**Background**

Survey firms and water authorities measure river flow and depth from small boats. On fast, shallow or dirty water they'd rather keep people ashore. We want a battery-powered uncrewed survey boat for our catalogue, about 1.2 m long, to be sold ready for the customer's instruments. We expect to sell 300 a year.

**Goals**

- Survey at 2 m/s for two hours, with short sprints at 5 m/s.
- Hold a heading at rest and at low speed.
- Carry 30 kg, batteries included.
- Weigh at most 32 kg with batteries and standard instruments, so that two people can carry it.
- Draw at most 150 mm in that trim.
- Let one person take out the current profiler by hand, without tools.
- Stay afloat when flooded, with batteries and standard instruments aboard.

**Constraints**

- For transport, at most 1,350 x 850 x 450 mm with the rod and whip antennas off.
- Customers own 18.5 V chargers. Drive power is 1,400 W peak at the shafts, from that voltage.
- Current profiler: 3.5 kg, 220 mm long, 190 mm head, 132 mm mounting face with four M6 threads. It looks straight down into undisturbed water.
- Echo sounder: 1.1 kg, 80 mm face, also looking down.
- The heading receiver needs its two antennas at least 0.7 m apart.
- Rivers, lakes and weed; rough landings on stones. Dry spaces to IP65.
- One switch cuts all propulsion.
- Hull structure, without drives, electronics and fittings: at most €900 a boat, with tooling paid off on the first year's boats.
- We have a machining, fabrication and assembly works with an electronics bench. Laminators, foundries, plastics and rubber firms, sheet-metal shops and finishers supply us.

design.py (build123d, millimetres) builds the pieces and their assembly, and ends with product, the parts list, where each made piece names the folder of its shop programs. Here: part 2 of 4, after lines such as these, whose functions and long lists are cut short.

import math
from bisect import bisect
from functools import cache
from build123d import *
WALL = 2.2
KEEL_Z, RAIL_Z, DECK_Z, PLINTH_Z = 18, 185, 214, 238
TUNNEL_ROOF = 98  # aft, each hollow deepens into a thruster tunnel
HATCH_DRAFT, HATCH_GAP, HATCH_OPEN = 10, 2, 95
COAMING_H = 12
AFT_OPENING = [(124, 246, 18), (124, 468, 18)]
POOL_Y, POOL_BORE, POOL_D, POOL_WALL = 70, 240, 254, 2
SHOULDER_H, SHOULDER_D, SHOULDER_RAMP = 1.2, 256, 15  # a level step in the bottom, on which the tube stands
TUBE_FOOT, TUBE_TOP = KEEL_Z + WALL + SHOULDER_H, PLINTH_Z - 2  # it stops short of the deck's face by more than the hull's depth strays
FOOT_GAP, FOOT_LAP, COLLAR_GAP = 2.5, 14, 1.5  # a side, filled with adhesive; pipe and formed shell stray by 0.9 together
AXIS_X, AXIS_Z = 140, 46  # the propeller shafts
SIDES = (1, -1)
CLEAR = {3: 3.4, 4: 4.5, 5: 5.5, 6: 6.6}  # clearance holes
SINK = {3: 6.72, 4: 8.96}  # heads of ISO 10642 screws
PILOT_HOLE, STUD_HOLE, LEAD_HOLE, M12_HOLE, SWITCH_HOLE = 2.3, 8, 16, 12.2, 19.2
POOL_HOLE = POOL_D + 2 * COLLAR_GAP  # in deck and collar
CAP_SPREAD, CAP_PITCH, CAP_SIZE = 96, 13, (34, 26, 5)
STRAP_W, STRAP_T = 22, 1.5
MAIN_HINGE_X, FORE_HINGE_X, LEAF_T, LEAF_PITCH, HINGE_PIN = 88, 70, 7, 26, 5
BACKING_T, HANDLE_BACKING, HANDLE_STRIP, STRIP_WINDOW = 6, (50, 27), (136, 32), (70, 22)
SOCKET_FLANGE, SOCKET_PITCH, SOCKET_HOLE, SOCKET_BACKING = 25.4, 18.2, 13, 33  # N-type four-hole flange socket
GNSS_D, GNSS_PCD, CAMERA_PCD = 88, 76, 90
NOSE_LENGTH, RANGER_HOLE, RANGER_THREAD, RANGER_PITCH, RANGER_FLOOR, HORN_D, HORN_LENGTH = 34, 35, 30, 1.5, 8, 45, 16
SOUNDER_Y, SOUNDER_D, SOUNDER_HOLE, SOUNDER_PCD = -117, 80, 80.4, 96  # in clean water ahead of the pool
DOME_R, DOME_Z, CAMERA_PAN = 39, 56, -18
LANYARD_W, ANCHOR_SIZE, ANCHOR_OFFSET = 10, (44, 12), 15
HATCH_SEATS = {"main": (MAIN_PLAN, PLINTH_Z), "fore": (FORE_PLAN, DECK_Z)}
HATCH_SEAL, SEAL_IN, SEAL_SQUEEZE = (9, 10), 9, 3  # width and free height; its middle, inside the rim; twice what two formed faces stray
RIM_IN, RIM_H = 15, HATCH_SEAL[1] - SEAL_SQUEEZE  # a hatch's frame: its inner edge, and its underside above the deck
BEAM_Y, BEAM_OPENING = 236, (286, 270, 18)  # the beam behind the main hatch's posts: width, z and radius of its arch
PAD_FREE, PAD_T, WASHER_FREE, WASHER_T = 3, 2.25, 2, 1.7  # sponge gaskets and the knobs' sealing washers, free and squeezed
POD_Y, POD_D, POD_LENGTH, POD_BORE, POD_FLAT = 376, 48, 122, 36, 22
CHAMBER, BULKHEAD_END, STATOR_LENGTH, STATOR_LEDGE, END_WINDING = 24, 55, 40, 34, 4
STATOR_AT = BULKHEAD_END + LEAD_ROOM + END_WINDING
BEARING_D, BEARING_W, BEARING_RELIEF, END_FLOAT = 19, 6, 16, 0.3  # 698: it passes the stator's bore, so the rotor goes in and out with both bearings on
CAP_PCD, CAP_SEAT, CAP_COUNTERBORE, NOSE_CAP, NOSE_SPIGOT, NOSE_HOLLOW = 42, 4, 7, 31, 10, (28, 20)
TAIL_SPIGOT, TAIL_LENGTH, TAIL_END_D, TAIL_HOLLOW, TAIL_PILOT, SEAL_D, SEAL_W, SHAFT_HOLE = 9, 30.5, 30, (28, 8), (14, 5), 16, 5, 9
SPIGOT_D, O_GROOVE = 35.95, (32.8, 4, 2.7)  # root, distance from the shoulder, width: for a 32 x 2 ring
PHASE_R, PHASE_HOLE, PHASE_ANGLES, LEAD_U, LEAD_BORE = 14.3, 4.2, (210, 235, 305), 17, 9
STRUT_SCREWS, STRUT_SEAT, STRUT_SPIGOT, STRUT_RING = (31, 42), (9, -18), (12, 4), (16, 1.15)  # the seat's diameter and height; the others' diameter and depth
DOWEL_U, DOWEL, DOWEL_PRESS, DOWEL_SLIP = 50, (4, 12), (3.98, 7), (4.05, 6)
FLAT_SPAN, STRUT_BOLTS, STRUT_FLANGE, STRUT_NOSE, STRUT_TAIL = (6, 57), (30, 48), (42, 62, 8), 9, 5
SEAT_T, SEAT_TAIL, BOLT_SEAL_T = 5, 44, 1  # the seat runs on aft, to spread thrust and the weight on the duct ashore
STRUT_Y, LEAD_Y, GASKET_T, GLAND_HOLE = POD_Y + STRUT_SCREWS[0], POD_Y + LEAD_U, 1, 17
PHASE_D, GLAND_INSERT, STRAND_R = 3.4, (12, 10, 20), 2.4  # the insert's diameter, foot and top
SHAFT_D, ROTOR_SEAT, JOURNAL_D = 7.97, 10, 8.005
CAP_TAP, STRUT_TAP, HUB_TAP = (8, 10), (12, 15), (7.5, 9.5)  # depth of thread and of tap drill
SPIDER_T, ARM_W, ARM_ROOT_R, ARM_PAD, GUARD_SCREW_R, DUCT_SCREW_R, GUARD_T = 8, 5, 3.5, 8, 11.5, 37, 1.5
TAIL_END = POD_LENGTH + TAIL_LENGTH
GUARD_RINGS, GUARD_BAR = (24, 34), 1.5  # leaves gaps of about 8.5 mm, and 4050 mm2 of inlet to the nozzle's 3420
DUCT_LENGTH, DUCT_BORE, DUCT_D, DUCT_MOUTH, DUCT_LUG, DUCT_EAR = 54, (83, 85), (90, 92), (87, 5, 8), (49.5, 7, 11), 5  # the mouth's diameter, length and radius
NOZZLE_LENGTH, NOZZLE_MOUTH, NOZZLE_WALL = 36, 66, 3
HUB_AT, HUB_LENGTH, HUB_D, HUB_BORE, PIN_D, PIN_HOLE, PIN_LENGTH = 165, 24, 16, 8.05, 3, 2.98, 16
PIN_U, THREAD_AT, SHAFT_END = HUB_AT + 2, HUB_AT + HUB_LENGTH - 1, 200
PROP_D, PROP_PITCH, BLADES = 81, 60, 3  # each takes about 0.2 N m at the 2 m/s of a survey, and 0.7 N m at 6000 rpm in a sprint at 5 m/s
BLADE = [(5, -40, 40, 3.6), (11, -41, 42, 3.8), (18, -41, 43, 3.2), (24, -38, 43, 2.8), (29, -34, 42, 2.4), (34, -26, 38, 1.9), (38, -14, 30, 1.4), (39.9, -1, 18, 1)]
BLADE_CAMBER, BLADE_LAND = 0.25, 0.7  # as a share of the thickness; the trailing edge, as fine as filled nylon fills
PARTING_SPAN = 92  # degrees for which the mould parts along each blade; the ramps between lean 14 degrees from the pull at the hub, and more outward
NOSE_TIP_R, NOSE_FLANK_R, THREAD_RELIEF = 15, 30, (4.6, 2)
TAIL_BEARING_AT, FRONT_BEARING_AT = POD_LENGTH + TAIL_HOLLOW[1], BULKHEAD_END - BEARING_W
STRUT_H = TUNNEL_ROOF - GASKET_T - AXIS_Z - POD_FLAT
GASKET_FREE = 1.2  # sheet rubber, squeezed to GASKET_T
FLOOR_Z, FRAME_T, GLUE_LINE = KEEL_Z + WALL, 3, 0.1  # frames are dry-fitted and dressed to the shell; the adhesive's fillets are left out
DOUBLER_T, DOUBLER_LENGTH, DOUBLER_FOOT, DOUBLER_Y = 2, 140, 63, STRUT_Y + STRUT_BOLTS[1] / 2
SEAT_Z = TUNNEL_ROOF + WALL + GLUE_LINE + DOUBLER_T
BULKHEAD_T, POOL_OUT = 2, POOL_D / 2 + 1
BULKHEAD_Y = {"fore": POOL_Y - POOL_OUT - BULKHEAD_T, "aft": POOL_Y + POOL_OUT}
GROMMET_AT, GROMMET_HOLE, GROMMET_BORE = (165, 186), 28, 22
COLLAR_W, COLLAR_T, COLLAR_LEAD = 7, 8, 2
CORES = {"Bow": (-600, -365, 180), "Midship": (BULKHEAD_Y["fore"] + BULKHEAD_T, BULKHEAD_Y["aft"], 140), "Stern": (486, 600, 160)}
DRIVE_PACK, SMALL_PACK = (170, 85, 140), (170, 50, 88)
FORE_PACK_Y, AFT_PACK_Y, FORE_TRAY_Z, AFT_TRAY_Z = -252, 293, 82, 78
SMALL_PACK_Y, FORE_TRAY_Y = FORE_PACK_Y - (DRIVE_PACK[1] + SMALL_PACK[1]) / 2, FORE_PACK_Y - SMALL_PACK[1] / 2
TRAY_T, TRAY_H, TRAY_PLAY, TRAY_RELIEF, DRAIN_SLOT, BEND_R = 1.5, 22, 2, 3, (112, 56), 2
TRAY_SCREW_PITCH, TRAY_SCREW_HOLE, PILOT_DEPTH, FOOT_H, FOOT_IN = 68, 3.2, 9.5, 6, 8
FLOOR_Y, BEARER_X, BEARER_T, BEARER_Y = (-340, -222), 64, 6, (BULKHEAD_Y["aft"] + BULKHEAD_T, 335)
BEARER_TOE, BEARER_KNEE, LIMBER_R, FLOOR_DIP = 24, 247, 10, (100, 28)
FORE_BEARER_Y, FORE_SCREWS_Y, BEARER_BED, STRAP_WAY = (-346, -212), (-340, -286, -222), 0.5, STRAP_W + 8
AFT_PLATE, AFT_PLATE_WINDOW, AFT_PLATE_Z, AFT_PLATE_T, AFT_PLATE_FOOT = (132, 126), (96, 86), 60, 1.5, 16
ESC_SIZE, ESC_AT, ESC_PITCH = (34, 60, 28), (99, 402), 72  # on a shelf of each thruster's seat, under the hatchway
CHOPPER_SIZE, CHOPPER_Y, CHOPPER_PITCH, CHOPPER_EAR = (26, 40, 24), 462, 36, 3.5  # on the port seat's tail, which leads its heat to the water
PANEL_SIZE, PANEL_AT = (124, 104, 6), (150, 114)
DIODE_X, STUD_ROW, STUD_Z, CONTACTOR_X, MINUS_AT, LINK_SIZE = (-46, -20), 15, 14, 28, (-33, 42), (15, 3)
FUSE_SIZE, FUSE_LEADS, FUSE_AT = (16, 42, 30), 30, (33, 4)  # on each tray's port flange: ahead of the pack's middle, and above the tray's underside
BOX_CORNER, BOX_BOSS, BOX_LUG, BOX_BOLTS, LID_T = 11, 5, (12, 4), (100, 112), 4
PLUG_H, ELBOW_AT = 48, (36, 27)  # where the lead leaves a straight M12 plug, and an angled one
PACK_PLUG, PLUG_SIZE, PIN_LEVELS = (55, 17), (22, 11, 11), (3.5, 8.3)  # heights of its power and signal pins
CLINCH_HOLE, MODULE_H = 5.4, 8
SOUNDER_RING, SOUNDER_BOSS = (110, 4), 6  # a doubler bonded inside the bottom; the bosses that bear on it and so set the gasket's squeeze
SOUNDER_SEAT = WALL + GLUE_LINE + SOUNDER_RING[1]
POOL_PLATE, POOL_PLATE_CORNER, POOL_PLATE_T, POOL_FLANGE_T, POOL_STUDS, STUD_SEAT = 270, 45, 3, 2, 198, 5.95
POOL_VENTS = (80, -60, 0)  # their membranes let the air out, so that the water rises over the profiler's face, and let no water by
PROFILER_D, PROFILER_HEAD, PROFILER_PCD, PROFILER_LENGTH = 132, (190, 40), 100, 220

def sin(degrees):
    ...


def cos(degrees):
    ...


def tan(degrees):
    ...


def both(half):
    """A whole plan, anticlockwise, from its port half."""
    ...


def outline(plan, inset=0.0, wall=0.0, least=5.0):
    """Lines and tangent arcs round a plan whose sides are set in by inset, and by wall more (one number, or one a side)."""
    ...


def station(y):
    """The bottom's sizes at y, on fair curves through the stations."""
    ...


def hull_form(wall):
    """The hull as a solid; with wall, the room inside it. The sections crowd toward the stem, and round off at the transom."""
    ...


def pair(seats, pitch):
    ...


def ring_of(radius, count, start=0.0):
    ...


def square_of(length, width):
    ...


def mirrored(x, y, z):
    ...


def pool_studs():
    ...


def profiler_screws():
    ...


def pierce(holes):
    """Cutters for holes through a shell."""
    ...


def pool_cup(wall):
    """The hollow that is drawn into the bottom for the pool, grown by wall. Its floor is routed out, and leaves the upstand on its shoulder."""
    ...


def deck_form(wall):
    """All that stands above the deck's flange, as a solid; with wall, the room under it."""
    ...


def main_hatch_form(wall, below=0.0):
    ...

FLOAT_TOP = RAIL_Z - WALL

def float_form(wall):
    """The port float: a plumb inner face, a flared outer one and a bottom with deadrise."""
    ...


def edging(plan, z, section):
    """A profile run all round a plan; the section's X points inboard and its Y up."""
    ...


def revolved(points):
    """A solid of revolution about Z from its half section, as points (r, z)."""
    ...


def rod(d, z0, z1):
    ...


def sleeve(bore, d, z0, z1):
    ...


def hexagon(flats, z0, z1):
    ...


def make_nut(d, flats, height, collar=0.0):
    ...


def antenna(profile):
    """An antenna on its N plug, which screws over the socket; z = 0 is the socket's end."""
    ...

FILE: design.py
def make_rod_sleeve():
    ribs = [(r, z + dz) for z in range(14, 44, 3) for r, dz in ((9, 0), (8.4, 0.5), (9, 1))]
    return antenna([*ribs, (9, 62), (0, 62)])


def make_rod_antenna(top):
    return revolved([(0, 62), (8.6, 62), (8.6, top - 19), (10.5, top - 19), (10.5, top - 2), (9, top), (0, top)])


def make_whip_plug():
    return antenna([(7.5, 3.5), (0, 3.5)])


def make_uhf_whip():
    return revolved([(0, 3.5), (7, 3.5), (7, 24), (4.6, 104), (3.2, 106), (2.6, 295), (3.8, 297), (3.8, 311), (2.5, 313), (0, 313)])


def make_cellular_whip():
    return revolved([(0, 3.5), (6.6, 3.5), (6.6, 112), (4.6, 160), (3.3, 206), (2, 209), (0, 209)])


def make_gnss_base():
    with BuildPart() as base:
        add(revolved([(0, -10), (4.5, -10), (4.5, 0), (GNSS_D / 2, 0), (GNSS_D / 2, 3), (GNSS_D / 2 - 1, 4), (28, 4), (28, 11), (0, 11)]))
        with Locations(Pos(0, 0, 4)):
            with Locations(ring_of(GNSS_PCD / 2, 4, 45)):
                CounterSinkHole(CLEAR[4] / 2, SINK[4] / 2, 4, 90)
    return base.part


def make_gnss_radome():
    with BuildPart() as radome:
        with BuildSketch(Plane.XZ):
            with BuildLine():
                Polyline((0, 29), (0, 11), (31.5, 11), (31.5, 21))
                Spline((31.5, 21), (27, 26), (0, 29), tangents=((0, 1), (-1, 0)))
            make_face()
        revolve(axis=Axis.Z)
    return radome.part


def make_camera_base():
    with BuildPart() as base:
        add(revolved([(0, -8), (5, -8), (5, 0), (60, 0), (64.5, 23), (20, 23), (20, 14), (0, 14)]))
        with Locations(ring_of(CAMERA_PCD / 2, 3, 90)):
            Cylinder(2, 20, mode=Mode.SUBTRACT)
        add(Solid.make_cylinder(0.8, 5, Plane.XZ.offset(59).shift_origin((0, -59, 9))), mode=Mode.SUBTRACT)  # microphone port
    return base.part


def make_camera_band():
    return revolved([(40, 23), (64.5, 23), (53, 42), (40, 42)])


def make_camera_bezel():
    return revolved([(39, 42), (53, 42), (48, 46), (41, 49), (39, 49)])


def make_camera_dome():
    with BuildPart() as dome:
        with BuildSketch(Plane.XZ):
            for radius, mode in ((DOME_R, Mode.ADD), (DOME_R - 2, Mode.SUBTRACT)):
                with Locations((0, DOME_Z)):
                    Circle(radius, mode=mode)
                    Rectangle(2 * radius, 40, align=(Align.CENTER, Align.MAX), mode=mode)
            with Locations((0, 42)):
                Rectangle(50, 60, align=(Align.MIN, Align.MIN), mode=Mode.INTERSECT)
        revolve(axis=Axis.Z)
    return dome.part


def make_camera_turret():
    """The panning shroud, with the slot that the lens looks through."""
    with BuildPart() as turret:
        add(revolved([(0, 14), (19.95, 14), (19.95, 24), (33, 24), (33, DOME_Z + 2), (0, DOME_Z + 2)]))
        with Locations((0, 0, DOME_Z + 2)):
            Sphere(33, arc_size1=0, align=None)
        with Locations((0, 0, DOME_Z)):
            Cylinder(21, 23, rotation=(0, 90, 0), mode=Mode.SUBTRACT)
            Cylinder(3.05, 40, rotation=(0, 90, 0), mode=Mode.SUBTRACT)
        with Locations((0, 12, DOME_Z - 12)):
            Box(23, 60, 60, align=(Align.CENTER, Align.MAX, Align.MIN), mode=Mode.SUBTRACT)
    return turret.part


def make_camera_head():
    with BuildPart() as head:
        Cylinder(20, 22.8, rotation=(0, 90, 0))
        Cylinder(3, 39, rotation=(0, 90, 0))
        add(revolved([(0, 0), (10, 0), (10, 30), (7, 30), (6, 28), (0, 29)]).moved(Rot(90, 0, 0)))
    return head.part


def make_rangefinder():
    """Ultrasonic sensor in an M30 x 1.5 barrel; z = 0 is the hood's face."""
    return revolved([(0, -28), (4, -28), (4, -22), (RANGER_THREAD / 2, -22), (RANGER_THREAD / 2, RANGER_FLOOR), (0, RANGER_FLOOR)])


def make_rangefinder_face():
    return revolved([(0, RANGER_FLOOR), (12.5, RANGER_FLOOR), (12.5, RANGER_FLOOR + 0.6), (0, RANGER_FLOOR + 1)])


def horn_spigot():
    r = RANGER_HOLE / 2 - 0.1
    return [(r - 0.5, -6), (r, -5.5), (r, 0), (HORN_D / 2, 0)]


def horn_flare():
    return [(HORN_D / 2 - 2, HORN_LENGTH), (RANGER_THREAD / 2, RANGER_FLOOR)]


def make_sensor_horn():
    """The rangefinder screws into it, and its spigot is bonded into the hood."""
    return revolved([(RANGER_THREAD / 2, -6), *horn_spigot(), (HORN_D / 2, HORN_LENGTH - 0.5), (HORN_D / 2 - 0.5, HORN_LENGTH), *horn_flare()])


def panel_part(d, head, high, behind, flats):
    """A sealed panel fitting: its head on z = 0, its threaded body and a terminal boss behind."""
    with BuildPart() as part:
        add(revolved([(0, -behind - 4), (d / 4, -behind - 4), (d / 4, -behind), (d / 2, -behind), (d / 2, 0), (0, 0)]))
        add(hexagon(flats, 0, 2.5) if flats else revolved([(0, 0), (head / 2 + 3, 0), (head / 2 + 3, 1), (head / 2 + 1, 2.5), (0, 2.5)]))
        add(revolved([(0, 2.5), (head / 2, 2.5), (head / 2, high - 0.6), (head / 2 - 0.6, high), (0, high)]))
    return part.part


def make_main_switch():
    return panel_part(19, 16, 3.5, 24, 0)


def make_vent():
    return panel_part(12, 14, 7, 9, 17)


@cache
def make_m12_socket(angled=False):
    """An M12 socket with its cable's moulded plug screwed on; an angled plug points along X."""
    reach, level = ELBOW_AT
    with BuildPart() as socket:
        add(panel_part(12, 12, 14, 9, 15))
        add(revolved([(0, 4), (7.5, 4), (7.5, 17), (6.5, 18), *([(6.5, level + 6), (5.5, level + 7), (0, level + 7)] if angled else [(6.5, PLUG_H - 12), (4, PLUG_H), (0, PLUG_H)])]))
        if angled:
            add(revolved([(0, 0), (6, 0), (6, reach - 12), (4, reach), (0, reach)]).moved(Pos(0, 0, level) * Rot(0, 90, 0)))
    return socket.part


@cache
def make_coax_socket():
    return panel_part(6.35, 8, 16, 8, 9)


def make_panel_nut(d):
    return make_nut(d, d + 3, 3)


def backing_plate(length, width, holes, d, window=None):
    """Bonded under a fitting, its top on z = 0."""
    with BuildPart() as plate:
        with BuildSketch():
            RectangleRounded(length, width, width / 4)
            with Locations(holes):
                Circle(d / 2, mode=Mode.SUBTRACT)
            if window:
                RectangleRounded(*window, 6, mode=Mode.SUBTRACT)
        extrude(amount=-BACKING_T)
    return plate.part


def make_handle_backing():
    return backing_plate(*HANDLE_BACKING, pair([Pos()], CAP_PITCH), 4)


def strip_screws():
    return pair(pair([Pos()], CAP_SPREAD), CAP_PITCH)


def make_handle_strip():
    """Under both caps of a loop handle, whose moments cancel in it."""
    return backing_plate(*HANDLE_STRIP, strip_screws(), 4, STRIP_WINDOW)


def make_hinge_backing():
    return backing_plate(LEAF_PITCH + 24, 12, pair([Pos()], LEAF_PITCH), 4)


def make_lanyard_anchor():
    return backing_plate(*ANCHOR_SIZE, [Pos(ANCHOR_OFFSET, 0)], 4)


def make_socket_backing():
    with BuildPart() as plate:
        with BuildSketch():
            Circle(SOCKET_BACKING / 2)
            Circle(SOCKET_HOLE / 2, mode=Mode.SUBTRACT)
            with Locations(square_of(SOCKET_PITCH, SOCKET_PITCH)):
                Circle(1.5, mode=Mode.SUBTRACT)
        extrude(amount=-BACKING_T)
    return plate.part


def make_knob_nut():
    return backing_plate(18, 18, [Pos()], 6)


def make_hatch_seal(hatch):
    """A hollow D of sponge rubber at its free height, midway between the hatch's frame and the deck, which squeeze it."""
    plan, floor = HATCH_SEATS[hatch]
    with BuildSketch() as section:  # its hollow is left out
        with Locations((SEAL_IN, SEAL_SQUEEZE / 2)):
            Rectangle(*HATCH_SEAL, align=(Align.CENTER, Align.MAX))
        fillet(section.vertices().group_by(Axis.Y)[0], 2.5)
    return edging(plan, floor + RIM_H, section.face())


def make_hatch_frame(hatch):
    """Bonded inside a hatch's rim, on a jig that sets it true to the posts' feet. Its underside is on z = 0."""
    plan, wall = both(HATCH_SEATS[hatch][0]), (RIM_H + FRAME_T - HATCH_GAP) * tan(HATCH_DRAFT) + WALL / cos(HATCH_DRAFT) + GLUE_LINE
    with BuildPart() as frame:
        with BuildSketch():
            add(Face(outline(plan, wall)))
            add(Face(outline(plan, RIM_IN)), mode=Mode.SUBTRACT)
        extrude(amount=FRAME_T)
    return frame.part


def make_hatch_beam():
    """It stands on the frame, and takes the knobs' pull out to the hatch's sides. Its forward face is on z = 0."""
    width, crown, radius = BEAM_OPENING
    room = cross_section(main_hatch_form, BEAM_Y)
    with BuildPart() as beam:
        with BuildSketch():
            add(room)
            Rectangle(1000, 2 * (PLINTH_Z + RIM_H + FRAME_T), mode=Mode.SUBTRACT)
            RectangleRounded(width, 2 * crown, radius, mode=Mode.SUBTRACT)
        extrude(amount=FRAME_T, dir=(0, 0, -1))
    return beam.part


def make_coaming_trim():
    with BuildSketch() as section:
        with Locations((-2.5, -WALL / 2)):
            RectangleRounded(9, WALL + 4, 1.5)
        Rectangle(9, WALL, align=(Align.MAX, Align.MAX), mode=Mode.SUBTRACT)
    return edging(AFT_OPENING, PLINTH_Z + COAMING_H, section.face())


# ================================================================ Thruster: Z runs aft along the shaft, Y is up
def tap_hole(at, way, d, thread, depth):
    """Cutters of a blind tapped hole: the thread at its major diameter, then the tap drill and its point."""
    core, mouth = {3: 2.5, 4: 3.3, 5: 4.2}[d] / 2, Plane(at, z_dir=way)
    return revolved([(0, 0), (d / 2, 0), (d / 2, thread), (core, thread), (core, depth), (0, depth + core * tan(31))]).moved(mouth.location)


def blind_hole(at, way, d, depth):
    return revolved([(0, 0), (d / 2, 0), (d / 2, depth), (0, depth + d / 2 * tan(31))]).moved(Plane(at, z_dir=way).location)


def spigot(shoulder, way, length):
    """Half section of a cap's spigot, from its shoulder to its lead-in, with the O-ring's groove."""
    root, start, width = O_GROOVE
    r = SPIGOT_D / 2
    return [(radius, shoulder + way * u) for radius, u in
            ((r, 0), (r, start), (root / 2, start), (root / 2, start + width), (r, start + width), (r, length - 1), (r - 0.5, length))]


def pod_front_bore():
    return [(POD_BORE / 2 + 0.6, 0), (POD_BORE / 2, 1.5), (POD_BORE / 2, CHAMBER)]


def pod_aft_bore():
    r, seat = POD_BORE / 2, BEARING_D / 2
    return [(r + 0.6, POD_LENGTH), (r, POD_LENGTH - 1.5), (r, STATOR_AT), (STATOR_LEDGE / 2, STATOR_AT), (STATOR_LEDGE / 2, BULKHEAD_END),
            (seat + 0.4, BULKHEAD_END), (seat, BULKHEAD_END - 0.4), (seat, FRONT_BEARING_AT), (BEARING_RELIEF / 2, FRONT_BEARING_AT)]


def phase_holes():
    return [Vector(PHASE_R * cos(a), PHASE_R * sin(a)) for a in PHASE_ANGLES]


def make_pod():
    relief = FRONT_BEARING_AT - 2
    with BuildPart() as pod:
        add(revolved([(0, CHAMBER), *reversed(pod_front_bore()), (POD_D / 2, 0), (POD_D / 2, POD_LENGTH), *pod_aft_bore(), (BEARING_RELIEF / 2, relief), (0, relief)]))
        with Locations((0, POD_FLAT, FLAT_SPAN[0])):
            Box(POD_D, 5, FLAT_SPAN[1] - FLAT_SPAN[0], align=(Align.CENTER, Align.MIN, Align.MIN), mode=Mode.SUBTRACT)
        down, (seat_d, seat_y) = (0, -1, 0), STRUT_SEAT
        add([Solid.make_cylinder(d / 2, depth, Plane((0, POD_FLAT, LEAD_U), z_dir=down)) for d, depth in ((STRUT_SPIGOT[0], 10), STRUT_RING)], mode=Mode.SUBTRACT)
        add([Solid.make_cylinder(d / 2, POD_D, Plane((0, y, u), z_dir=down)) for u in STRUT_SCREWS for d, y in ((CLEAR[5], POD_FLAT), (seat_d, seat_y))], mode=Mode.SUBTRACT)
        add(blind_hole((0, POD_FLAT, DOWEL_U), down, *DOWEL_SLIP), mode=Mode.SUBTRACT)
        add([rod(PHASE_HOLE, CHAMBER, BULKHEAD_END).moved(Location(p)) for p in phase_holes()], mode=Mode.SUBTRACT)
        add([tap_hole(p.position, (0, 0, 1), 3, *CAP_TAP) for p in ring_of(CAP_PCD / 2, 2)], mode=Mode.SUBTRACT)
        add([tap_hole(p.position + Vector(0, 0, POD_LENGTH), (0, 0, -1), 3, *CAP_TAP) for p in ring_of(CAP_PCD / 2, 4)], mode=Mode.SUBTRACT)
    return pod.part


def nose_tangent():
    """Where the nose's tip radius meets its flank, and the length of the plain collar behind the flank."""
    reach, offset = NOSE_FLANK_R - NOSE_TIP_R, NOSE_FLANK_R - POD_D / 2
    along = math.sqrt(reach ** 2 - offset ** 2)
    return (NOSE_TIP_R * offset / reach, NOSE_TIP_R - NOSE_CAP - NOSE_TIP_R * along / reach), NOSE_CAP - NOSE_TIP_R - along


def make_nose_cap():
    tangent, collar = nose_tangent()
    bore, depth = NOSE_HOLLOW
    with BuildPart() as cap:
        with BuildSketch(Plane.XZ):
            with BuildLine():
                RadiusArc((0, -NOSE_CAP), tangent, -NOSE_TIP_R)
                RadiusArc(tangent, (POD_D / 2, -collar), -NOSE_FLANK_R)
                Polyline((POD_D / 2, -collar), (POD_D / 2, 0), *spigot(0, 1, NOSE_SPIGOT), (bore / 2, NOSE_SPIGOT), (bore / 2, -depth), (0, -depth), (0, -NOSE_CAP))
            make_face()
        revolve(axis=Axis.Z)
        for place in ring_of(CAP_PCD / 2, 2):
            add([rod(CLEAR[3], -CAP_SEAT, 0).moved(place), rod(CAP_COUNTERBORE, -NOSE_CAP, -CAP_SEAT).moved(place)], mode=Mode.SUBTRACT)
    return cap.part


def tail_bore():
    hollow, seat, floor = TAIL_HOLLOW[0] / 2, BEARING_D / 2, TAIL_BEARING_AT + BEARING_W + END_FLOAT
    return [(hollow, POD_LENGTH - TAIL_SPIGOT), (hollow, TAIL_BEARING_AT), (seat + 0.4, TAIL_BEARING_AT), (seat, TAIL_BEARING_AT + 0.4), (seat, floor),
            (SEAL_D / 2 + 0.4, floor), (SEAL_D / 2, floor + 1), (SEAL_D / 2, TAIL_END - 2), (SHAFT_HOLE / 2, TAIL_END - 2)]


def tail_outside():
    """The pilot for guard and spider, and the cone that leads the water into the duct."""
    r, end = TAIL_PILOT[0] / 2 - 0.025, TAIL_END + TAIL_PILOT[1]
    return [(r - 0.5, end), (r, end - 0.5), (r, TAIL_END), (TAIL_END_D / 2, TAIL_END), (POD_D / 2, POD_LENGTH + CAP_SEAT)]


def make_tail_cap():
    seat = POD_LENGTH + CAP_SEAT
    with BuildPart() as cap:
        add(revolved([*tail_bore(), (SHAFT_HOLE / 2, TAIL_END + TAIL_PILOT[1]), *tail_outside(), (POD_D / 2, POD_LENGTH), *spigot(POD_LENGTH, -1, TAIL_SPIGOT)]))
        for place in ring_of(CAP_PCD / 2, 4):
            add([rod(CLEAR[3], POD_LENGTH, seat).moved(place), rod(CAP_COUNTERBORE, seat, TAIL_END).moved(place)], mode=Mode.SUBTRACT)
        add([tap_hole(p.position + Vector(0, 0, TAIL_END), (0, 0, -1), 3, *HUB_TAP) for p in ring_of(GUARD_SCREW_R, 4)], mode=Mode.SUBTRACT)
    return cap.part


def shaft_front():
    start, r = FRONT_BEARING_AT - 1, JOURNAL_D / 2
    return [(r - 0.5, start), (r, start + 0.5), (r, BULKHEAD_END), (ROTOR_SEAT / 2 - 0.3, BULKHEAD_END), (ROTOR_SEAT / 2, BULKHEAD_END + 0.3)]


def shaft_aft():
    r, journal, end = SHAFT_D / 2, JOURNAL_D / 2, TAIL_BEARING_AT + BEARING_W
    return [(2.3, SHAFT_END), (3, SHAFT_END - 0.7), (3, THREAD_AT), (r - 0.5, THREAD_AT), (r, THREAD_AT - 1), (r, end + 1), (journal, end),
            (journal, TAIL_BEARING_AT), (ROTOR_SEAT / 2, TAIL_BEARING_AT)]


def make_shaft():
    with BuildPart() as shaft:
        add(revolved([(0, FRONT_BEARING_AT - 1), *shaft_front(), *reversed(shaft_aft()), (0, SHAFT_END)]))
        add(sleeve(THREAD_RELIEF[0], 7, THREAD_AT, THREAD_AT + THREAD_RELIEF[1]), mode=Mode.SUBTRACT)
        with Locations((0, 0, PIN_U)):
            Cylinder(PIN_HOLE / 2, 10, rotation=(0, 90, 0), mode=Mode.SUBTRACT)
    return shaft.part


def make_stator():
    """A potted nine-slot stack with its end windings."""
    start, end, r = STATOR_AT, STATOR_AT + STATOR_LENGTH, POD_BORE / 2 - 0.02
    with BuildPart() as stator:
        add(revolved([(10, start), (10.5, start), (10.5, start - END_WINDING), (16.3, start - END_WINDING), (16.3, start), (r, start), (r, end), (16.3, end), (16.3, end + 5), (10.5, end + 5), (10.5, end), (10, end)]))
        with BuildSketch(Plane.XY.offset(start)):
            with PolarLocations(10, 9):
                Rectangle(2, 1.5)
        extrude(amount=STATOR_LENGTH, mode=Mode.SUBTRACT)
    return stator.part


def make_rotor():
    return sleeve(ROTOR_SEAT + 0.04, 19, STATOR_AT, STATOR_AT + STATOR_LENGTH)


def make_inner_ring():
    return sleeve(8, 11.5, 0, BEARING_W)


def make_outer_ring():
    r, seal, land = BEARING_D / 2, 5.8, 8.3
    return revolved([(seal, 0.3), (land, 0.3), (land, 0), (r - 0.3, 0), (r, 0.3), (r, BEARING_W - 0.3), (r - 0.3, BEARING_W), (land, BEARING_W), (land, BEARING_W - 0.3), (seal, BEARING_W - 0.3)])


def make_lip_seal():
    return revolved([(SEAL_D / 2, 0), (SEAL_D / 2, SEAL_W), (6.8, SEAL_W), (6.8, 1.2), (5.2, 1.2), (5.2, 4.4), (4.4, 4.4), (3.85, 3.4), (4.4, 1.2), (4.4, 0)])


def strut_column():
    """The strut's streamlined section, about its first screw."""
    with BuildSketch() as column:
        with BuildLine():
            nose, tail = LEAD_U - STRUT_SCREWS[0], DOWEL_U - STRUT_SCREWS[0]
            lean = math.degrees(math.asin((STRUT_NOSE - STRUT_TAIL) / (tail - nose)))
            front = [(side * STRUT_NOSE * cos(lean), nose + STRUT_NOSE * sin(lean)) for side in SIDES]
            back = [(side * STRUT_TAIL * cos(lean), tail + STRUT_TAIL * sin(lean)) for side in SIDES]
            ThreePointArc(front[0], (0, nose - STRUT_NOSE), front[1])
            ThreePointArc(back[0], (0, tail + STRUT_TAIL), back[1])
            Line(front[0], back[0])
            Line(front[1], back[1])
        make_face()
    return column.face()


def make_strut():
    """Upright as in the boat, its foot on z = 0."""
    width, length, thick = STRUT_FLANGE
    with BuildPart() as strut:
        extrude(strut_column(), STRUT_H - thick, dir=(0, 0, 1))
        with BuildSketch(Plane.XY.offset(STRUT_H - thick)):
            RectangleRounded(width, length, 7)
            with Locations(square_of(*STRUT_BOLTS)):
                Circle(2.5, mode=Mode.SUBTRACT)
        extrude(amount=thick)
        lead, r, length = Pos(0, LEAD_Y - STRUT_Y), STRUT_SPIGOT[0] / 2 - 0.02, STRUT_SPIGOT[1]
        add(revolved([(0, -length), (r - 0.4, -length), (r, 0.4 - length), (r, 0), (0, 0)]).moved(lead))
        add(rod(LEAD_BORE, -length, STRUT_H).moved(lead), mode=Mode.SUBTRACT)
        add([tap_hole((0, u - STRUT_SCREWS[0], 0), (0, 0, 1), 5, *STRUT_TAP) for u in STRUT_SCREWS], mode=Mode.SUBTRACT)
        add(blind_hole((0, DOWEL_U - STRUT_SCREWS[0], 0), (0, 0, 1), DOWEL_PRESS[0], DOWEL_PRESS[1] + 1), mode=Mode.SUBTRACT)
    return strut.part


def strut_pad(plan, thick, lead):
    with BuildPart() as pad:
        with BuildSketch():
            add(plan)
            with Locations(square_of(*STRUT_BOLTS)):
                Circle(CLEAR[5] / 2, mode=Mode.SUBTRACT)
            with Locations((0, LEAD_Y - STRUT_Y)):
                Circle(lead / 2, mode=Mode.SUBTRACT)
        extrude(amount=thick)
    return pad.part


def make_strut_gasket():
    with BuildSketch() as plan:
        RectangleRounded(*STRUT_FLANGE[:2], 7)
    return strut_pad(plan.sketch, GASKET_FREE, 12)


def seat_screws():
    """For the speed controller on the shelf, and the brake chopper on the tail."""
    return [*(Pos(ESC_AT[0] - AXIS_X, ESC_AT[1] - STRUT_Y + end * ESC_PITCH / 2) for end in SIDES), *pair([Pos(0, CHOPPER_Y - STRUT_Y)], CHOPPER_PITCH)]


def make_thruster_seat():
    """The port one; turned over, it is the starboard one."""
    with BuildSketch() as plan:
        with Locations((0, SEAT_TAIL / 2)):
            Rectangle(STRUT_FLANGE[0] + 4, STRUT_FLANGE[1] + 4 + SEAT_TAIL)
        with Locations((ESC_AT[0] - AXIS_X - ESC_SIZE[0] / 2, ESC_AT[1] - STRUT_Y)):
            Rectangle(ESC_SIZE[0] + 12, ESC_PITCH + 10, align=(Align.MIN, Align.CENTER))
        fillet(plan.vertices(), 5)
        with Locations(seat_screws()):
            Circle(2, mode=Mode.SUBTRACT)
    return strut_pad(plan.sketch, SEAT_T, 16)


def make_gland():
    with BuildPart() as gland:
        add(revolved([(0, -8), (8, -8), (8, 0), (7.6, 0), (7.6, 5.5), (10.6, 5.5), (10.6, 19), (9.6, 22), (7.6, 25), (0, 25)]))
        add(hexagon(19, 0, 3.5))
        add([rod(LEAD_BORE, -8, 25), rod(*GLAND_INSERT)], mode=Mode.SUBTRACT)
    return gland.part


def strands():
    """The three phase leads in gland and strut."""
    return ring_of(STRAND_R, 3, 30)


def make_gland_insert():
    d, foot, top = GLAND_INSERT
    with BuildPart() as insert:
        add(rod(d, foot, top))
        add([rod(PHASE_D, foot, top).moved(p) for p in strands()], mode=Mode.SUBTRACT)
    return insert.part


def make_spider():
    """The pod's four arms, which carry the duct on their pads."""
    with BuildPart() as spider:
        with BuildSketch() as plan:
            Circle(TAIL_END_D / 2)
            Rectangle(2 * PROP_D, ARM_W)
            Rectangle(ARM_W, 2 * PROP_D)
            fillet(plan.vertices().filter_by(lambda v: math.hypot(v.X, v.Y) < TAIL_END_D), ARM_ROOT_R)
            with PolarLocations(DUCT_SCREW_R + ARM_PAD / 2, 4):
                SlotOverall(2 * ARM_PAD, ARM_PAD)
            Circle(DUCT_BORE[0] / 2 - 0.1, mode=Mode.INTERSECT)
            Circle(TAIL_PILOT[0] / 2, mode=Mode.SUBTRACT)
        extrude(amount=SPIDER_T)
        add([rod(d, 0, SPIDER_T).moved(p) for d, r in ((CLEAR[3], GUARD_SCREW_R), (3, DUCT_SCREW_R)) for p in ring_of(r, 4)], mode=Mode.SUBTRACT)
    return spider.part

def make_weed_guard():
    """A hub, a rim, two thin rings with four stays, and four bars that lie in front of the spider's arms."""
    with BuildSketch() as grid:
        for r in reversed(GUARD_RINGS):
            Circle(r + GUARD_BAR / 2)
            Circle(r - GUARD_BAR / 2, mode=Mode.SUBTRACT)
        Circle(TAIL_END_D / 2)
        with PolarLocations(GUARD_RINGS[0], 4, 45):
            Rectangle(DUCT_D[0] / 2 - GUARD_RINGS[0], GUARD_BAR, align=(Align.MIN, Align.CENTER))
        Rectangle(DUCT_D[0], ARM_W)
        Rectangle(ARM_W, DUCT_D[0])
    with BuildSketch() as windows:
        Circle(DUCT_MOUTH[0] / 2)
        add(grid.sketch, mode=Mode.SUBTRACT)
        fillet(windows.vertices(), 1)
    with BuildPart() as guard:
        with BuildSketch():
            Circle(DUCT_D[0] / 2)
            Circle(TAIL_PILOT[0] / 2 + 0.1, mode=Mode.SUBTRACT)
            add(windows.sketch, mode=Mode.SUBTRACT)
            with Locations(ring_of(GUARD_SCREW_R, 4)):
                Circle(CLEAR[3] / 2, mode=Mode.SUBTRACT)
        extrude(amount=-GUARD_T)
    return guard.part


def make_duct():
    """A bell mouth, a throat that the spider's arms centre, and four ears behind them whose screws are driven from astern."""
    (reach, lug, length), (mouth, bell, radius), throat = DUCT_LUG, DUCT_MOUTH, DUCT_BORE[0] / 2
    with BuildPart() as duct:
        with BuildSketch(Plane.XZ):
            with BuildLine():
                Polyline((mouth / 2, 0), (DUCT_D[0] / 2, 0), (DUCT_D[1] / 2, DUCT_LENGTH), (DUCT_BORE[1] / 2, DUCT_LENGTH), (throat, SPIDER_T), (throat + 0.05, bell))
                RadiusArc((throat + 0.05, bell), (mouth / 2, 0), -radius)
            make_face()
        revolve(axis=Axis.Z)
        with BuildSketch(Plane.XY.offset(SPIDER_T)):
            with PolarLocations(DUCT_SCREW_R + 1.5, 4):
                RectangleRounded(ARM_PAD + 3, ARM_PAD, 2.5)
        extrude(amount=DUCT_EAR, taper=1)
        with BuildSketch(Plane.XY.offset(DUCT_LENGTH)):
            with PolarLocations(reach - 1.5, 4, 45):
                SlotOverall(lug + 3, lug)
        extrude(amount=-length, taper=1)
        add([rod(CLEAR[3], SPIDER_T, SPIDER_T + DUCT_EAR).moved(p) for p in ring_of(DUCT_SCREW_R, 4)], mode=Mode.SUBTRACT)
        add([rod(PILOT_HOLE, DUCT_LENGTH - length + 2.5, DUCT_LENGTH).moved(p) for p in ring_of(reach, 4, 45)], mode=Mode.SUBTRACT)
    return duct.part


def make_nozzle():
    reach, lug, _ = DUCT_LUG
    inlet, mouth = DUCT_BORE[1] / 2, NOZZLE_MOUTH / 2
    with BuildPart() as nozzle:
        with BuildSketch():
            Circle(DUCT_D[1] / 2)
            with PolarLocations(reach - 2, 4, 45):
                SlotOverall(lug + 4, lug)
            with Locations(ring_of(reach, 4, 45)):
                Circle(1.6, mode=Mode.SUBTRACT)
        extrude(amount=NOZZLE_WALL)
        add(revolved([(0, 0), (inlet + NOZZLE_WALL, 0), (inlet + NOZZLE_WALL - 0.6, 16), (mouth + NOZZLE_WALL, NOZZLE_LENGTH), (0, NOZZLE_LENGTH)]))
        add(revolved([(0, 0), (inlet, 0), (inlet - 0.6, 15.5), (mouth, NOZZLE_LENGTH), (0, NOZZLE_LENGTH)]), mode=Mode.SUBTRACT)
    return nozzle.part


def on_pitch(hand, r, angle):
    """A point of a blade's pitch surface; the angle runs from the leading toward the trailing edge."""
    return Vector(r * cos(angle), hand * r * sin(angle), HUB_LENGTH / 2 + 1 + PROP_PITCH * angle / 360)


def blade_section(hand, radius, lead, trail, thickness, flat):
    """A cambered NACA four-digit foil, wrapped round the shaft or laid flat on its tangent: round nose, fine tail.
    Its thickness is set off along the shaft, so that both halves of the mould draw."""
    slant, points = math.hypot(1, PROP_PITCH / (2 * math.pi * radius)), []
    for k in range(-10, 11):
        x = (k / 10) ** 2
        half = 5 * thickness * (0.2969 * x ** 0.5 - 0.126 * x - 0.3516 * x ** 2 + 0.2843 * x ** 3 - 0.1036 * x ** 4) + x * BLADE_LAND / 2
        angle, camber = lead + (trail - lead) * x, 4 * x * (1 - x) * BLADE_CAMBER * thickness
        r = radius / cos(angle - (lead + trail) / 2) if flat else radius
        points.append(on_pitch(hand, r, angle) + Vector(0, 0, slant * (math.copysign(half, k) - camber)))
    return Wire([Edge.make_spline(points, parameters=list(range(len(points)))), Edge.make_line(points[-1], points[0])])


def aft_of_blades(hand, reach, height):
    """The room aft of the mould's parting, which follows each blade's pitch surface and ramps down to the next blade."""
    def sector(spokes):
        return Solid.make_loft([Wire.make_polygon([a, b, (b.X, b.Y, height), (a.X, a.Y, height)]) for a, b in spokes])

    spokes = [[on_pitch(hand, r, PARTING_SPAN * k / 8) for r in (HUB_D / 2 - 1, reach)] for k in range(-4, 5)]
    blade, ramp = sector(spokes), sector([spokes[-1], [p.rotate(Axis.Z, hand * 360 / BLADES) for p in spokes[0]]])
    with BuildPart() as room:
        add(rod(2 * reach + 2, HUB_LENGTH, height + 1))
        with PolarLocations(0, BLADES):
            add([blade, ramp])
    return room.part


@cache
def propeller_moulding(hand):
    """hand: 1 for a right-hand screw, -1 for a left-hand one."""
    blade = Solid.make_loft([blade_section(hand, *row, flat=row in (BLADE[0], BLADE[-1])) for row in BLADE])
    aft, r, draft = aft_of_blades(hand, HUB_D, HUB_LENGTH + 2), HUB_D / 2, HUB_LENGTH / 2 * tan(0.8)
    with BuildPart() as propeller:
        add(Solid.make_cone(r - draft, r + draft, HUB_LENGTH))  # the hub is drafted both ways from the parting
        add(aft, mode=Mode.SUBTRACT)
        add(Solid.make_cone(r + draft, r - draft, HUB_LENGTH) & aft)
        with PolarLocations(0, BLADES):
            add(blade)
        add(Solid.make_cone(HUB_BORE / 2 - 0.15, HUB_BORE / 2 - 0.15 - 2 * draft, HUB_LENGTH), mode=Mode.SUBTRACT)
        with BuildSketch(Plane.XY.offset(PIN_U - HUB_AT + PIN_D / 2)):
            Rectangle(2 * HUB_D, PIN_D)  # slot for the drive pin
        extrude(amount=-PIN_D - 1, taper=-1, mode=Mode.SUBTRACT)
    return propeller.part


def make_propeller(hand):
    with BuildPart() as propeller:
        add(propeller_moulding(hand))
        add(rod(HUB_BORE, 0, HUB_LENGTH), mode=Mode.SUBTRACT)
    return propeller.part


def make_pool_tube():
    return sleeve(POOL_D - 2 * POOL_WALL, POOL_D, TUBE_FOOT, TUBE_TOP)


def make_pool_collar():
    """Its lead-in finds the tube as the deck is lowered."""
    bore = POOL_HOLE / 2
    return revolved([(bore + COLLAR_LEAD, -COLLAR_T), (bore + COLLAR_W, -COLLAR_T), (bore + COLLAR_W, 0), (bore, 0), (bore, COLLAR_LEAD - COLLAR_T)])


def make_foot_bond():
    """Adhesive between the tube and the upstand."""
    with BuildPart() as bond:
        add(rod(POOL_D - 2 * POOL_WALL, TUBE_FOOT + 0.5, TUBE_FOOT + FOOT_LAP).moved(Pos(0, POOL_Y)))
        add(pool_cup(WALL), mode=Mode.SUBTRACT)
    return bond.part


def make_collar_bond():
    """Adhesive between tube and collar, struck off level with the deck."""
    bore, tube, hole, low = POOL_D / 2 - POOL_WALL, POOL_D / 2, POOL_HOLE / 2, PLINTH_Z - WALL - COLLAR_T + COLLAR_LEAD
    return revolved([(tube, low), (hole, low), (hole, PLINTH_Z), (bore, PLINTH_Z), (bore, TUBE_TOP), (tube, TUBE_TOP)])


def cross_section(form, y):
    """The room inside a shell at y, a glue line smaller, laid in the XY plane."""
    upright = Plane((0, y, 0), (1, 0, 0), (0, -1, 0))
    return upright.to_local_coords(max((form(WALL + GLUE_LINE) & Face.make_rect(2000, 2000, upright)).faces(), key=lambda f: f.area))


def frame_face(y, top):
    room = cross_section(hull_form, y)
    with BuildSketch() as frame:
        add(room)
        Rectangle(1000, 2 * top, mode=Mode.INTERSECT)
    return frame.face()


def make_bulkhead(which):
    """Its forward face is on z = 0."""
    y = BULKHEAD_Y[which]
    crown, bottom = cross_section(deck_form, y), frame_face(y + (BULKHEAD_T if which == "aft" else 0), RAIL_Z + 0.5)
    arch_r = POOL_OUT / tan(SHOULDER_RAMP)
    with BuildPart() as bulkhead:
        with BuildSketch():
            Polygon(*(edge @ 0 for edge in crown.outer_wire().order_edges()), align=None)
            Rectangle(1000, 2 * RAIL_Z + 1, mode=Mode.SUBTRACT)
            Rectangle(2 * station(y)[2] - 2 * WALL - 2, 1000, mode=Mode.INTERSECT)
            add(bottom)
            with Locations((0, TUBE_FOOT + GLUE_LINE - arch_r)):
                Circle(arch_r, mode=Mode.SUBTRACT)  # notch for the pool's shoulder
            with Locations((0, PLINTH_Z - WALL)):
                Rectangle(96, 2 * (COLLAR_T + GLUE_LINE), mode=Mode.SUBTRACT)  # notch for the pool's collar
            with Locations([(side * GROMMET_AT[0], GROMMET_AT[1]) for side in SIDES]):
                Circle(GROMMET_HOLE / 2, mode=Mode.SUBTRACT)
        extrude(amount=BULKHEAD_T, dir=(0, 0, -1))
    return bulkhead.part


def make_floor(y):
    """A cross frame between the fore tray's bearers, with a limber hole at the keel."""
    bottom = frame_face(y, FORE_TRAY_Z)
    with BuildPart() as floor:
        with BuildSketch():
            add(bottom)
            Rectangle(2 * BEARER_X - BEARER_T, 1000, mode=Mode.INTERSECT)
            with Locations((0, station(y)[3] + WALL)):
                Circle(LIMBER_R, mode=Mode.SUBTRACT)
        extrude(amount=FRAME_T, dir=(0, 0, -1))
    return floor.part


def make_aft_floor():
    """A cross frame that ties the aft bearers' ends to both tunnel walls, with a limber hole at the keel. Its forward face is on z = 0."""
    room = cross_section(hull_form, BEARER_Y[1] + FRAME_T)
    with BuildPart() as floor:
        with BuildSketch():
            add(room)
            Rectangle(2 * AXIS_X, 2 * AFT_TRAY_Z, mode=Mode.INTERSECT)
            with Locations((0, AFT_TRAY_Z)):
                RectangleRounded(FLOOR_DIP[0], 2 * FLOOR_DIP[1], LIMBER_R, mode=Mode.SUBTRACT)
            with Locations((0, FLOOR_Z)):
                Circle(LIMBER_R, mode=Mode.SUBTRACT)
        extrude(amount=FRAME_T, dir=(0, 0, -1))
    return floor.part


def tray_screws():
    """The aft tray is screwed to its bearers, so that the bilge under it can be dried."""
    return square_of(2 * BEARER_X, TRAY_SCREW_PITCH)


def fore_tray_screws():
    return [p for y in FORE_SCREWS_Y for p in mirrored(BEARER_X, y - FORE_TRAY_Y, 0)]


def feet(pack):
    return square_of(*(size - 2 * FOOT_IN for size in pack[:2]))


def fore_bearer_pilots():
    return [(y, FORE_TRAY_Z, BEARER_T / 2) for y in FORE_SCREWS_Y]


@cache
def fore_bearer_room():
    """The room inside the hull at a fore bearer's outboard face, where the bottom is highest. X is the boat's y, and Y its z."""
    outboard = Plane.YZ.offset(BEARER_X + BEARER_T / 2)
    return outboard.to_local_coords((hull_form(WALL) & Face.make_rect(2000, 2000, outboard)).faces()[0]).moved(Pos(0, BEARER_BED))


def make_fore_bearer():
    """A fore-and-aft web that takes the packs' surge into the bottom."""
    (start, end), room = FORE_BEARER_Y, fore_bearer_room()
    with BuildPart() as bearer:
        with BuildSketch():
            add(room)
            with Locations((start, 0)):
                Rectangle(end - start, FORE_TRAY_Z, align=Align.MIN, mode=Mode.INTERSECT)
            with Locations([(y, FORE_TRAY_Z) for y in (FORE_PACK_Y, SMALL_PACK_Y)]):
                RectangleRounded(STRAP_WAY, 12, 4, mode=Mode.SUBTRACT)  # ways for the straps
        extrude(amount=BEARER_T, dir=(0, 0, 1))
        add([blind_hole(at, (0, -1, 0), PILOT_HOLE, PILOT_DEPTH) for at in fore_bearer_pilots()], mode=Mode.SUBTRACT)
    return bearer.part


def make_bearer_bond(side):
    """The wedge of adhesive between a fore bearer's square edge and the sloping bottom."""
    (start, end), room = FORE_BEARER_Y, fore_bearer_room()
    with BuildPart() as bond:
        with BuildSketch(Plane.YZ.offset(side * BEARER_X)):
            with Locations((start, 0)):
                Rectangle(end - start, FORE_TRAY_Z, align=Align.MIN)
            add(room, mode=Mode.SUBTRACT)
        extrude(amount=BEARER_T / 2, both=True)
        add(hull_form(WALL), mode=Mode.INTERSECT)
    return bond.part


def bearer_pilots():
    return [(AFT_PACK_Y - sum(BEARER_Y) / 2 + end * TRAY_SCREW_PITCH / 2, AFT_TRAY_Z - FLOOR_Z, BEARER_T / 2) for end in SIDES]


def make_foot():
    return revolved([(0, 0), (6, 0), (5, -FOOT_H), (0, -FOOT_H)])


def make_bearer():
    """It spans from the aft bulkhead to the aft floor, which take the pack's surge and sway off the flat bottom."""
    half, height, knee = (BEARER_Y[1] - BEARER_Y[0]) / 2, AFT_TRAY_Z - FLOOR_Z, BEARER_KNEE - sum(BEARER_Y) / 2
    with BuildPart() as bearer:
        with BuildSketch():
            Polygon((-half, 0), (half, 0), (half, height), (knee, height), (-half, BEARER_TOE), align=None)
            with Locations((knee, 0)):
                Circle(LIMBER_R, mode=Mode.SUBTRACT)  # limber hole
            with Locations((AFT_PACK_Y - sum(BEARER_Y) / 2, height)):
                RectangleRounded(STRAP_WAY, 60, 6, mode=Mode.SUBTRACT)  # way for the strap
        extrude(amount=BEARER_T)
        add([blind_hole(at, (0, -1, 0), PILOT_HOLE, PILOT_DEPTH) for at in bearer_pilots()], mode=Mode.SUBTRACT)
    return bearer.part


def make_grommet():
    r, lip = GROMMET_HOLE / 2, GROMMET_HOLE / 2 + 3
    return revolved([(GROMMET_BORE / 2, -2), (lip, -2), (lip, 0), (r, 0), (r, BULKHEAD_T), (r + 1, BULKHEAD_T), (r - 1, BULKHEAD_T + 3), (GROMMET_BORE / 2, BULKHEAD_T + 3)])


def block(length, width, height, radius=0.0):
    with BuildPart() as part:
        with BuildSketch():
            RectangleRounded(length, width, radius) if radius else Rectangle(length, width)
        extrude(amount=height)
    return part.part


@cache
def tunnel_hump(grow, foot, length):
    """The port tunnel as it stands in the bilge, grown by grow, from the height foot upward."""
    room = cross_section(hull_form, DOUBLER_Y + DOUBLER_LENGTH / 2)
    with BuildSketch() as section:
        with Locations((AXIS_X, TUNNEL_ROOF)):
            Rectangle(AXIS_X, 2 * (TUNNEL_ROOF - foot) + 2)
        add(room, mode=Mode.SUBTRACT)
        if grow:
            offset(amount=grow)
        Rectangle(1000, 2 * foot, mode=Mode.SUBTRACT)
    with BuildPart() as hump:
        extrude(Plane.XZ * section.face(), length / 2, both=True)
    return hump.part


def doubler_holes():
    """They are the same from both ends: turned end for end, the port doubler is the starboard one."""
    bolts = [(side * STRUT_BOLTS[0] / 2, k * STRUT_BOLTS[1], CLEAR[5]) for side in SIDES for k in (-1, 0, 1)]
    return [(Pos(AXIS_X + x, y, SEAT_Z), d) for x, y, d in (*bolts, *((0, end * (DOUBLER_Y - LEAD_Y), GLAND_HOLE) for end in SIDES))]


def make_tunnel_doubler():
    """A saddle whose legs spring over the tunnel's walls."""
    with BuildPart() as doubler:
        add(tunnel_hump(DOUBLER_T, DOUBLER_FOOT, DOUBLER_LENGTH))
        add(tunnel_hump(0, DOUBLER_FOOT - 1, DOUBLER_LENGTH + 2), mode=Mode.SUBTRACT)
        add(pierce(doubler_holes()), mode=Mode.SUBTRACT)
    return doubler.part


def doubler_seats():
    return [Pos(0, DOUBLER_Y) * Rot(0, 0, turn) for turn in (0, 180)]


def make_core(name):
    """It fills the hull round the pool, and over the ends of the doublers."""
    start, end, top = CORES[name]
    with BuildPart() as core:
        add(hull_form(WALL + GLUE_LINE))
        with Locations((0, start, 0)):
            Box(1000, end - start, top, align=(Align.CENTER, Align.MIN, Align.MIN), mode=Mode.INTERSECT)
        add([rod(POOL_D + 2 * GLUE_LINE, 0, top).moved(Pos(0, POOL_Y)), pool_cup(WALL + GLUE_LINE)], mode=Mode.SUBTRACT)
        add([tunnel_hump(DOUBLER_T + GLUE_LINE, DOUBLER_FOOT - GLUE_LINE, DOUBLER_LENGTH + 2 * GLUE_LINE).moved(p) for p in doubler_seats()], mode=Mode.SUBTRACT)
    return core.part


def make_float_core(side):
    with BuildPart() as core:
        add(float_form(WALL + 0.1))
        split(bisect_by=Plane.XY.offset(FLOAT_TOP), keep=Keep.BOTTOM)
    return core.part if side > 0 else mirror(core.part, Plane.YZ)


def channel(inside, height, thick, length):
    """A bent channel along Y, its underside on z = 0."""
    with BuildPart() as part:
        with BuildSketch(Plane.XZ):
            for half, floor, radius, mode in ((inside / 2 + thick, 0, BEND_R + thick, Mode.ADD), (inside / 2, thick, BEND_R, Mode.SUBTRACT)):
                with Locations((0, floor)):
                    RectangleRounded(2 * half, 3 * height, radius, align=(Align.CENTER, Align.MIN), mode=mode)
            Rectangle(2 * inside, 2 * height, mode=Mode.INTERSECT)
        extrude(amount=length / 2, both=True)
    return part.part


def tray_inside(depth):
    return DRIVE_PACK[0] + 2 * TRAY_PLAY, depth + 2 * TRAY_PLAY


def make_tray(depth, screws=()):
    """Four bent flanges with open, relieved corners, and a drain slot between the bearers."""
    length, width = tray_inside(depth)
    with BuildPart() as tray:
        add(channel(length, TRAY_H, TRAY_T, width - 2 * BEND_R - 2 * TRAY_RELIEF))
        add(channel(width, TRAY_H, TRAY_T, length - 2 * BEND_R - 2 * TRAY_RELIEF).moved(Rot(0, 0, 90)))
        with BuildSketch():
            SlotOverall(*DRAIN_SLOT)
        extrude(amount=TRAY_T, mode=Mode.SUBTRACT)
        for place in screws:
            add(rod(TRAY_SCREW_HOLE, 0, TRAY_T).moved(place), mode=Mode.SUBTRACT)
    return tray.part


def make_pack(size, handle=False):
    with BuildPart() as pack:
        add(block(*size, 6))
        fillet(pack.edges().group_by(Axis.Z)[-1], 4)
        with Locations((PACK_PLUG[0], PACK_PLUG[1], size[2])):
            Box(*PLUG_SIZE, align=(Align.CENTER, Align.CENTER, Align.MIN))  # keyed anti-spark plug
        if handle:
            with BuildSketch(Plane.XZ.offset(STRAP_W)):  # a webbing loop to lift it by
                with Locations((0, size[2])):
                    SlotOverall(110, 20)
                    SlotOverall(110 - 2 * STRAP_T, 20 - 2 * STRAP_T, mode=Mode.SUBTRACT)
            extrude(amount=8, both=True)
    return pack.part


def make_pack_strap(height):
    """Webbing round a pack and its tray, whose underside is on z = 0."""
    half, top = tray_inside(0)[0] / 2 + TRAY_T, TRAY_T + FOOT_H + height
    with BuildPart() as strap:
        with BuildSketch(Plane.XZ):
            for grow, mode in ((STRAP_T, Mode.ADD), (0, Mode.SUBTRACT)):
                Polygon((-half - grow, -grow), (half + grow, -grow), (half + grow, TRAY_H), (DRIVE_PACK[0] / 2 + grow, top + grow),
                        (-DRIVE_PACK[0] / 2 - grow, top + grow), (-half - grow, TRAY_H), align=None, mode=mode)
        extrude(amount=STRAP_W / 2, both=True)
    return strap.part


def make_aft_plate():
    """A channel with its top on z = 0 and its feet turned in under it."""
    width, length = AFT_PLATE
    height = AFT_PLATE_Z - FLOOR_Z
    with BuildPart() as plate:
        with BuildSketch(Plane.XZ):
            with Locations((0, -height / 2)):
                RectangleRounded(width, height, BEND_R + AFT_PLATE_T)
                RectangleRounded(width - 2 * AFT_PLATE_T, height - 2 * AFT_PLATE_T, BEND_R, mode=Mode.SUBTRACT)
            with Locations((0, -height)):
                Rectangle(width - 2 * AFT_PLATE_FOOT, 10, mode=Mode.SUBTRACT)
        extrude(amount=length / 2, both=True)
        with BuildSketch():
            RectangleRounded(*AFT_PLATE_WINDOW, 10)
            with Locations(square_of(*BOX_BOLTS)):
                Circle(CLINCH_HOLE / 2)
        extrude(amount=-AFT_PLATE_T, mode=Mode.SUBTRACT)
    return plate.part


def make_clinch_nut():
    return revolved([(2, -0.9), (2.7, -0.9), (2.7, 0), (3.95, 0), (3.95, 2), (2, 2)])


# ================================================================ Pool fittings and instruments
def pool_plate(thick, opening, studs, more=(), vents=()):
    half, corner = POOL_PLATE / 2, POOL_PLATE_CORNER
    with BuildPart() as plate:
        with BuildSketch():
            add(Face(outline(both([(half - corner, -half, 10), (half, corner - half, 10), (half, half - corner, 10), (half - corner, half, 10)]))))
            Circle(opening / 2, mode=Mode.SUBTRACT)
            with Locations([*pool_studs(), *more]):
                Circle(studs / 2, mode=Mode.SUBTRACT)
        extrude(amount=thick)
        for place in vents:
            add(rod(M12_HOLE, 0, thick).moved(place), mode=Mode.SUBTRACT)
    return plate.part


def make_pool_flange():
    return pool_plate(POOL_FLANGE_T, POOL_BORE, STUD_SEAT)


def make_pool_gasket():
    return pool_plate(PAD_FREE, POOL_BORE + 4, CLEAR[6])


def make_profiler_plate():
    return pool_plate(POOL_PLATE_T, 30, CLEAR[6], profiler_screws(), mirrored(*POOL_VENTS))


def flat_ring(d, bore, holes, hole, thick):
    with BuildPart() as ring:
        with BuildSketch():
            Circle(d / 2)
            Circle(bore / 2, mode=Mode.SUBTRACT)
            with Locations(holes):
                Circle(hole / 2, mode=Mode.SUBTRACT)
        extrude(amount=thick)
    return ring.part


def make_profiler_gasket():
    """It shuts the well off from the plate's screw holes and from the hole for the lead."""
    return flat_ring(PROFILER_D, PROFILER_PCD - 16, profiler_screws(), CLEAR[6], GASKET_FREE)


def make_pool_stud():
    return revolved([(0, 0), (3, 0), (3, 19.4), (2.4, 20), (0, 20)])


def make_profiler():
    """A four-beam current profiler, hanging face down from z = 0."""
    head, high = PROFILER_HEAD[0] / 2, PROFILER_HEAD[1]
    with BuildPart() as profiler:
        add(revolved([(0, 16), (9, 16), (9, 0), (PROFILER_D / 2, 0), (PROFILER_D / 2, high + 8 - PROFILER_LENGTH), (head - 18, high - PROFILER_LENGTH), (head, high - PROFILER_LENGTH),
                      (head, 24 - PROFILER_LENGTH), (29, -PROFILER_LENGTH), (0, -PROFILER_LENGTH)]))
        add([rod(6, -14, 0).moved(p) for p in profiler_screws()], mode=Mode.SUBTRACT)
        add([hexagon(10, high - PROFILER_LENGTH, high + 5 - PROFILER_LENGTH).moved(p) for p in ring_of(head - 9, 12, 15)])  # the bolts of its head
        add([rod(56, -2, 6).moved(Rot(0, 0, 90 * k) * Pos(62, 0, 12 - PROFILER_LENGTH) * Rot(0, -20, 0)) for k in range(4)])
    return profiler.part


def sounder_screws():
    return ring_of(SOUNDER_PCD / 2, 4, 45)


def make_sounder():
    """Its face, on z = 0, is flush with the bottom."""
    flange, under = SOUNDER_RING[0] / 2, SOUNDER_SEAT + PAD_T
    with BuildPart() as sounder:
        add(revolved([(0, 0), (SOUNDER_D / 2, 0), (SOUNDER_D / 2, under), (flange, under), (flange, under + 8), (SOUNDER_D / 2, under + 8), (SOUNDER_D / 2 - 2, 48), (0, 48)]))
        add(Solid.make_cylinder(6, 20, Plane((-28, 0, 38), z_dir=(-1, 0, 0))))
        add([rod(SOUNDER_BOSS, SOUNDER_SEAT, under).moved(p) for p in sounder_screws()])
        add([rod(3, SOUNDER_SEAT, SOUNDER_SEAT + 8).moved(p) for p in sounder_screws()], mode=Mode.SUBTRACT)
    return sounder.part


def make_sounder_ring():
    return flat_ring(SOUNDER_RING[0], SOUNDER_HOLE, sounder_screws(), CLEAR[3], SOUNDER_RING[1])


def make_sounder_gasket():
    return flat_ring(SOUNDER_RING[0], SOUNDER_HOLE, sounder_screws(), SOUNDER_BOSS + 0.2, PAD_FREE)


# ================================================================ Electrics
def make_speed_controller():
    width, length, height = ESC_SIZE
    with BuildPart() as esc:
        add(block(16, ESC_PITCH + 10, 3, 4))
        add(block(*ESC_SIZE, 3))
        with Locations((0, 0, height)):
            with GridLocations(6, 0, 5, 1):
                Box(3.5, length - 24, 16, mode=Mode.SUBTRACT)
        with GridLocations(0, ESC_PITCH, 1, 2):
            Cylinder(CLEAR[4] / 2, 8, mode=Mode.SUBTRACT)
    return esc.part


def make_brake_chopper():
    with BuildPart() as chopper:
        add(block(CHOPPER_PITCH + 9, 14, CHOPPER_EAR, 4))
        add(block(*CHOPPER_SIZE, 3))
        with Locations((0, 6, CHOPPER_SIZE[2])):
            with GridLocations(6, 0, 3, 1):
                Box(3.5, CHOPPER_SIZE[1] - 18, 12, mode=Mode.SUBTRACT)
        with GridLocations(CHOPPER_PITCH, 0, 2, 1):
            Cylinder(CLEAR[4] / 2, 8, mode=Mode.SUBTRACT)
    return chopper.part


def panel_screws():
    return [*(Pos(x, end * 26) for x in DIODE_X for end in SIDES), *(Pos(CONTACTOR_X + side * 23, -14) for side in SIDES),
            *(Pos(MINUS_AT[0] + side * 14, MINUS_AT[1]) for side in SIDES)]


def make_power_panel():
    with BuildPart() as panel:
        with BuildSketch():
            RectangleRounded(*PANEL_SIZE[:2], 6)
            with Locations(panel_screws()):
                Circle(PILOT_HOLE / 2, mode=Mode.SUBTRACT)
        extrude(amount=-PANEL_SIZE[2])
    return panel.part


def terminal_part(base, body, screws, studs):
    """A bolt-down part: a base with screw holes, raised bodies (size, place) and M5 studs."""
    with BuildPart() as part:
        add(base)
        add([block(*size, 2).moved(Pos(*at)) for size, at in body])
        add([rod(5, STUD_Z, STUD_Z + 12).moved(Pos(*at)) for at in studs])
        add([rod(3.2, 0, 4).moved(Pos(*at)) for at in screws], mode=Mode.SUBTRACT)
    return part.part


def make_fuse():
    """A blade fuse under a sealed cap, between the holder's two leads."""
    with BuildPart() as holder:
        add(block(*FUSE_SIZE, 3))
        add(block(FUSE_SIZE[0] - 2, FUSE_LEADS - 10, FUSE_SIZE[2] + 12, 3))
    return holder.part


def make_line_fuse(d, length):
    """A barrel in its lead, along Z."""
    return revolved([(0, 0), (d / 2, 0), (d / 2, 0.75 * length), (d / 3, length), (0, length)])


def make_boot():
    """A rubber cap on a live stud's nut; the leads leave through its neck."""
    return revolved([(4.2, 0), (6.5, 0), (6.5, 8), (4.2, 15), (2.75, 15), (2.75, 12.5), (4.2, 7)])


def make_ideal_diode():
    return terminal_part(block(20, 62, 4, 3), [((20, 44, STUD_Z), (0, 0)), ((12, 11, STUD_Z + 6), (0, 0))], [(0, 26), (0, -26)], [(0, STUD_ROW), (0, -STUD_ROW)])
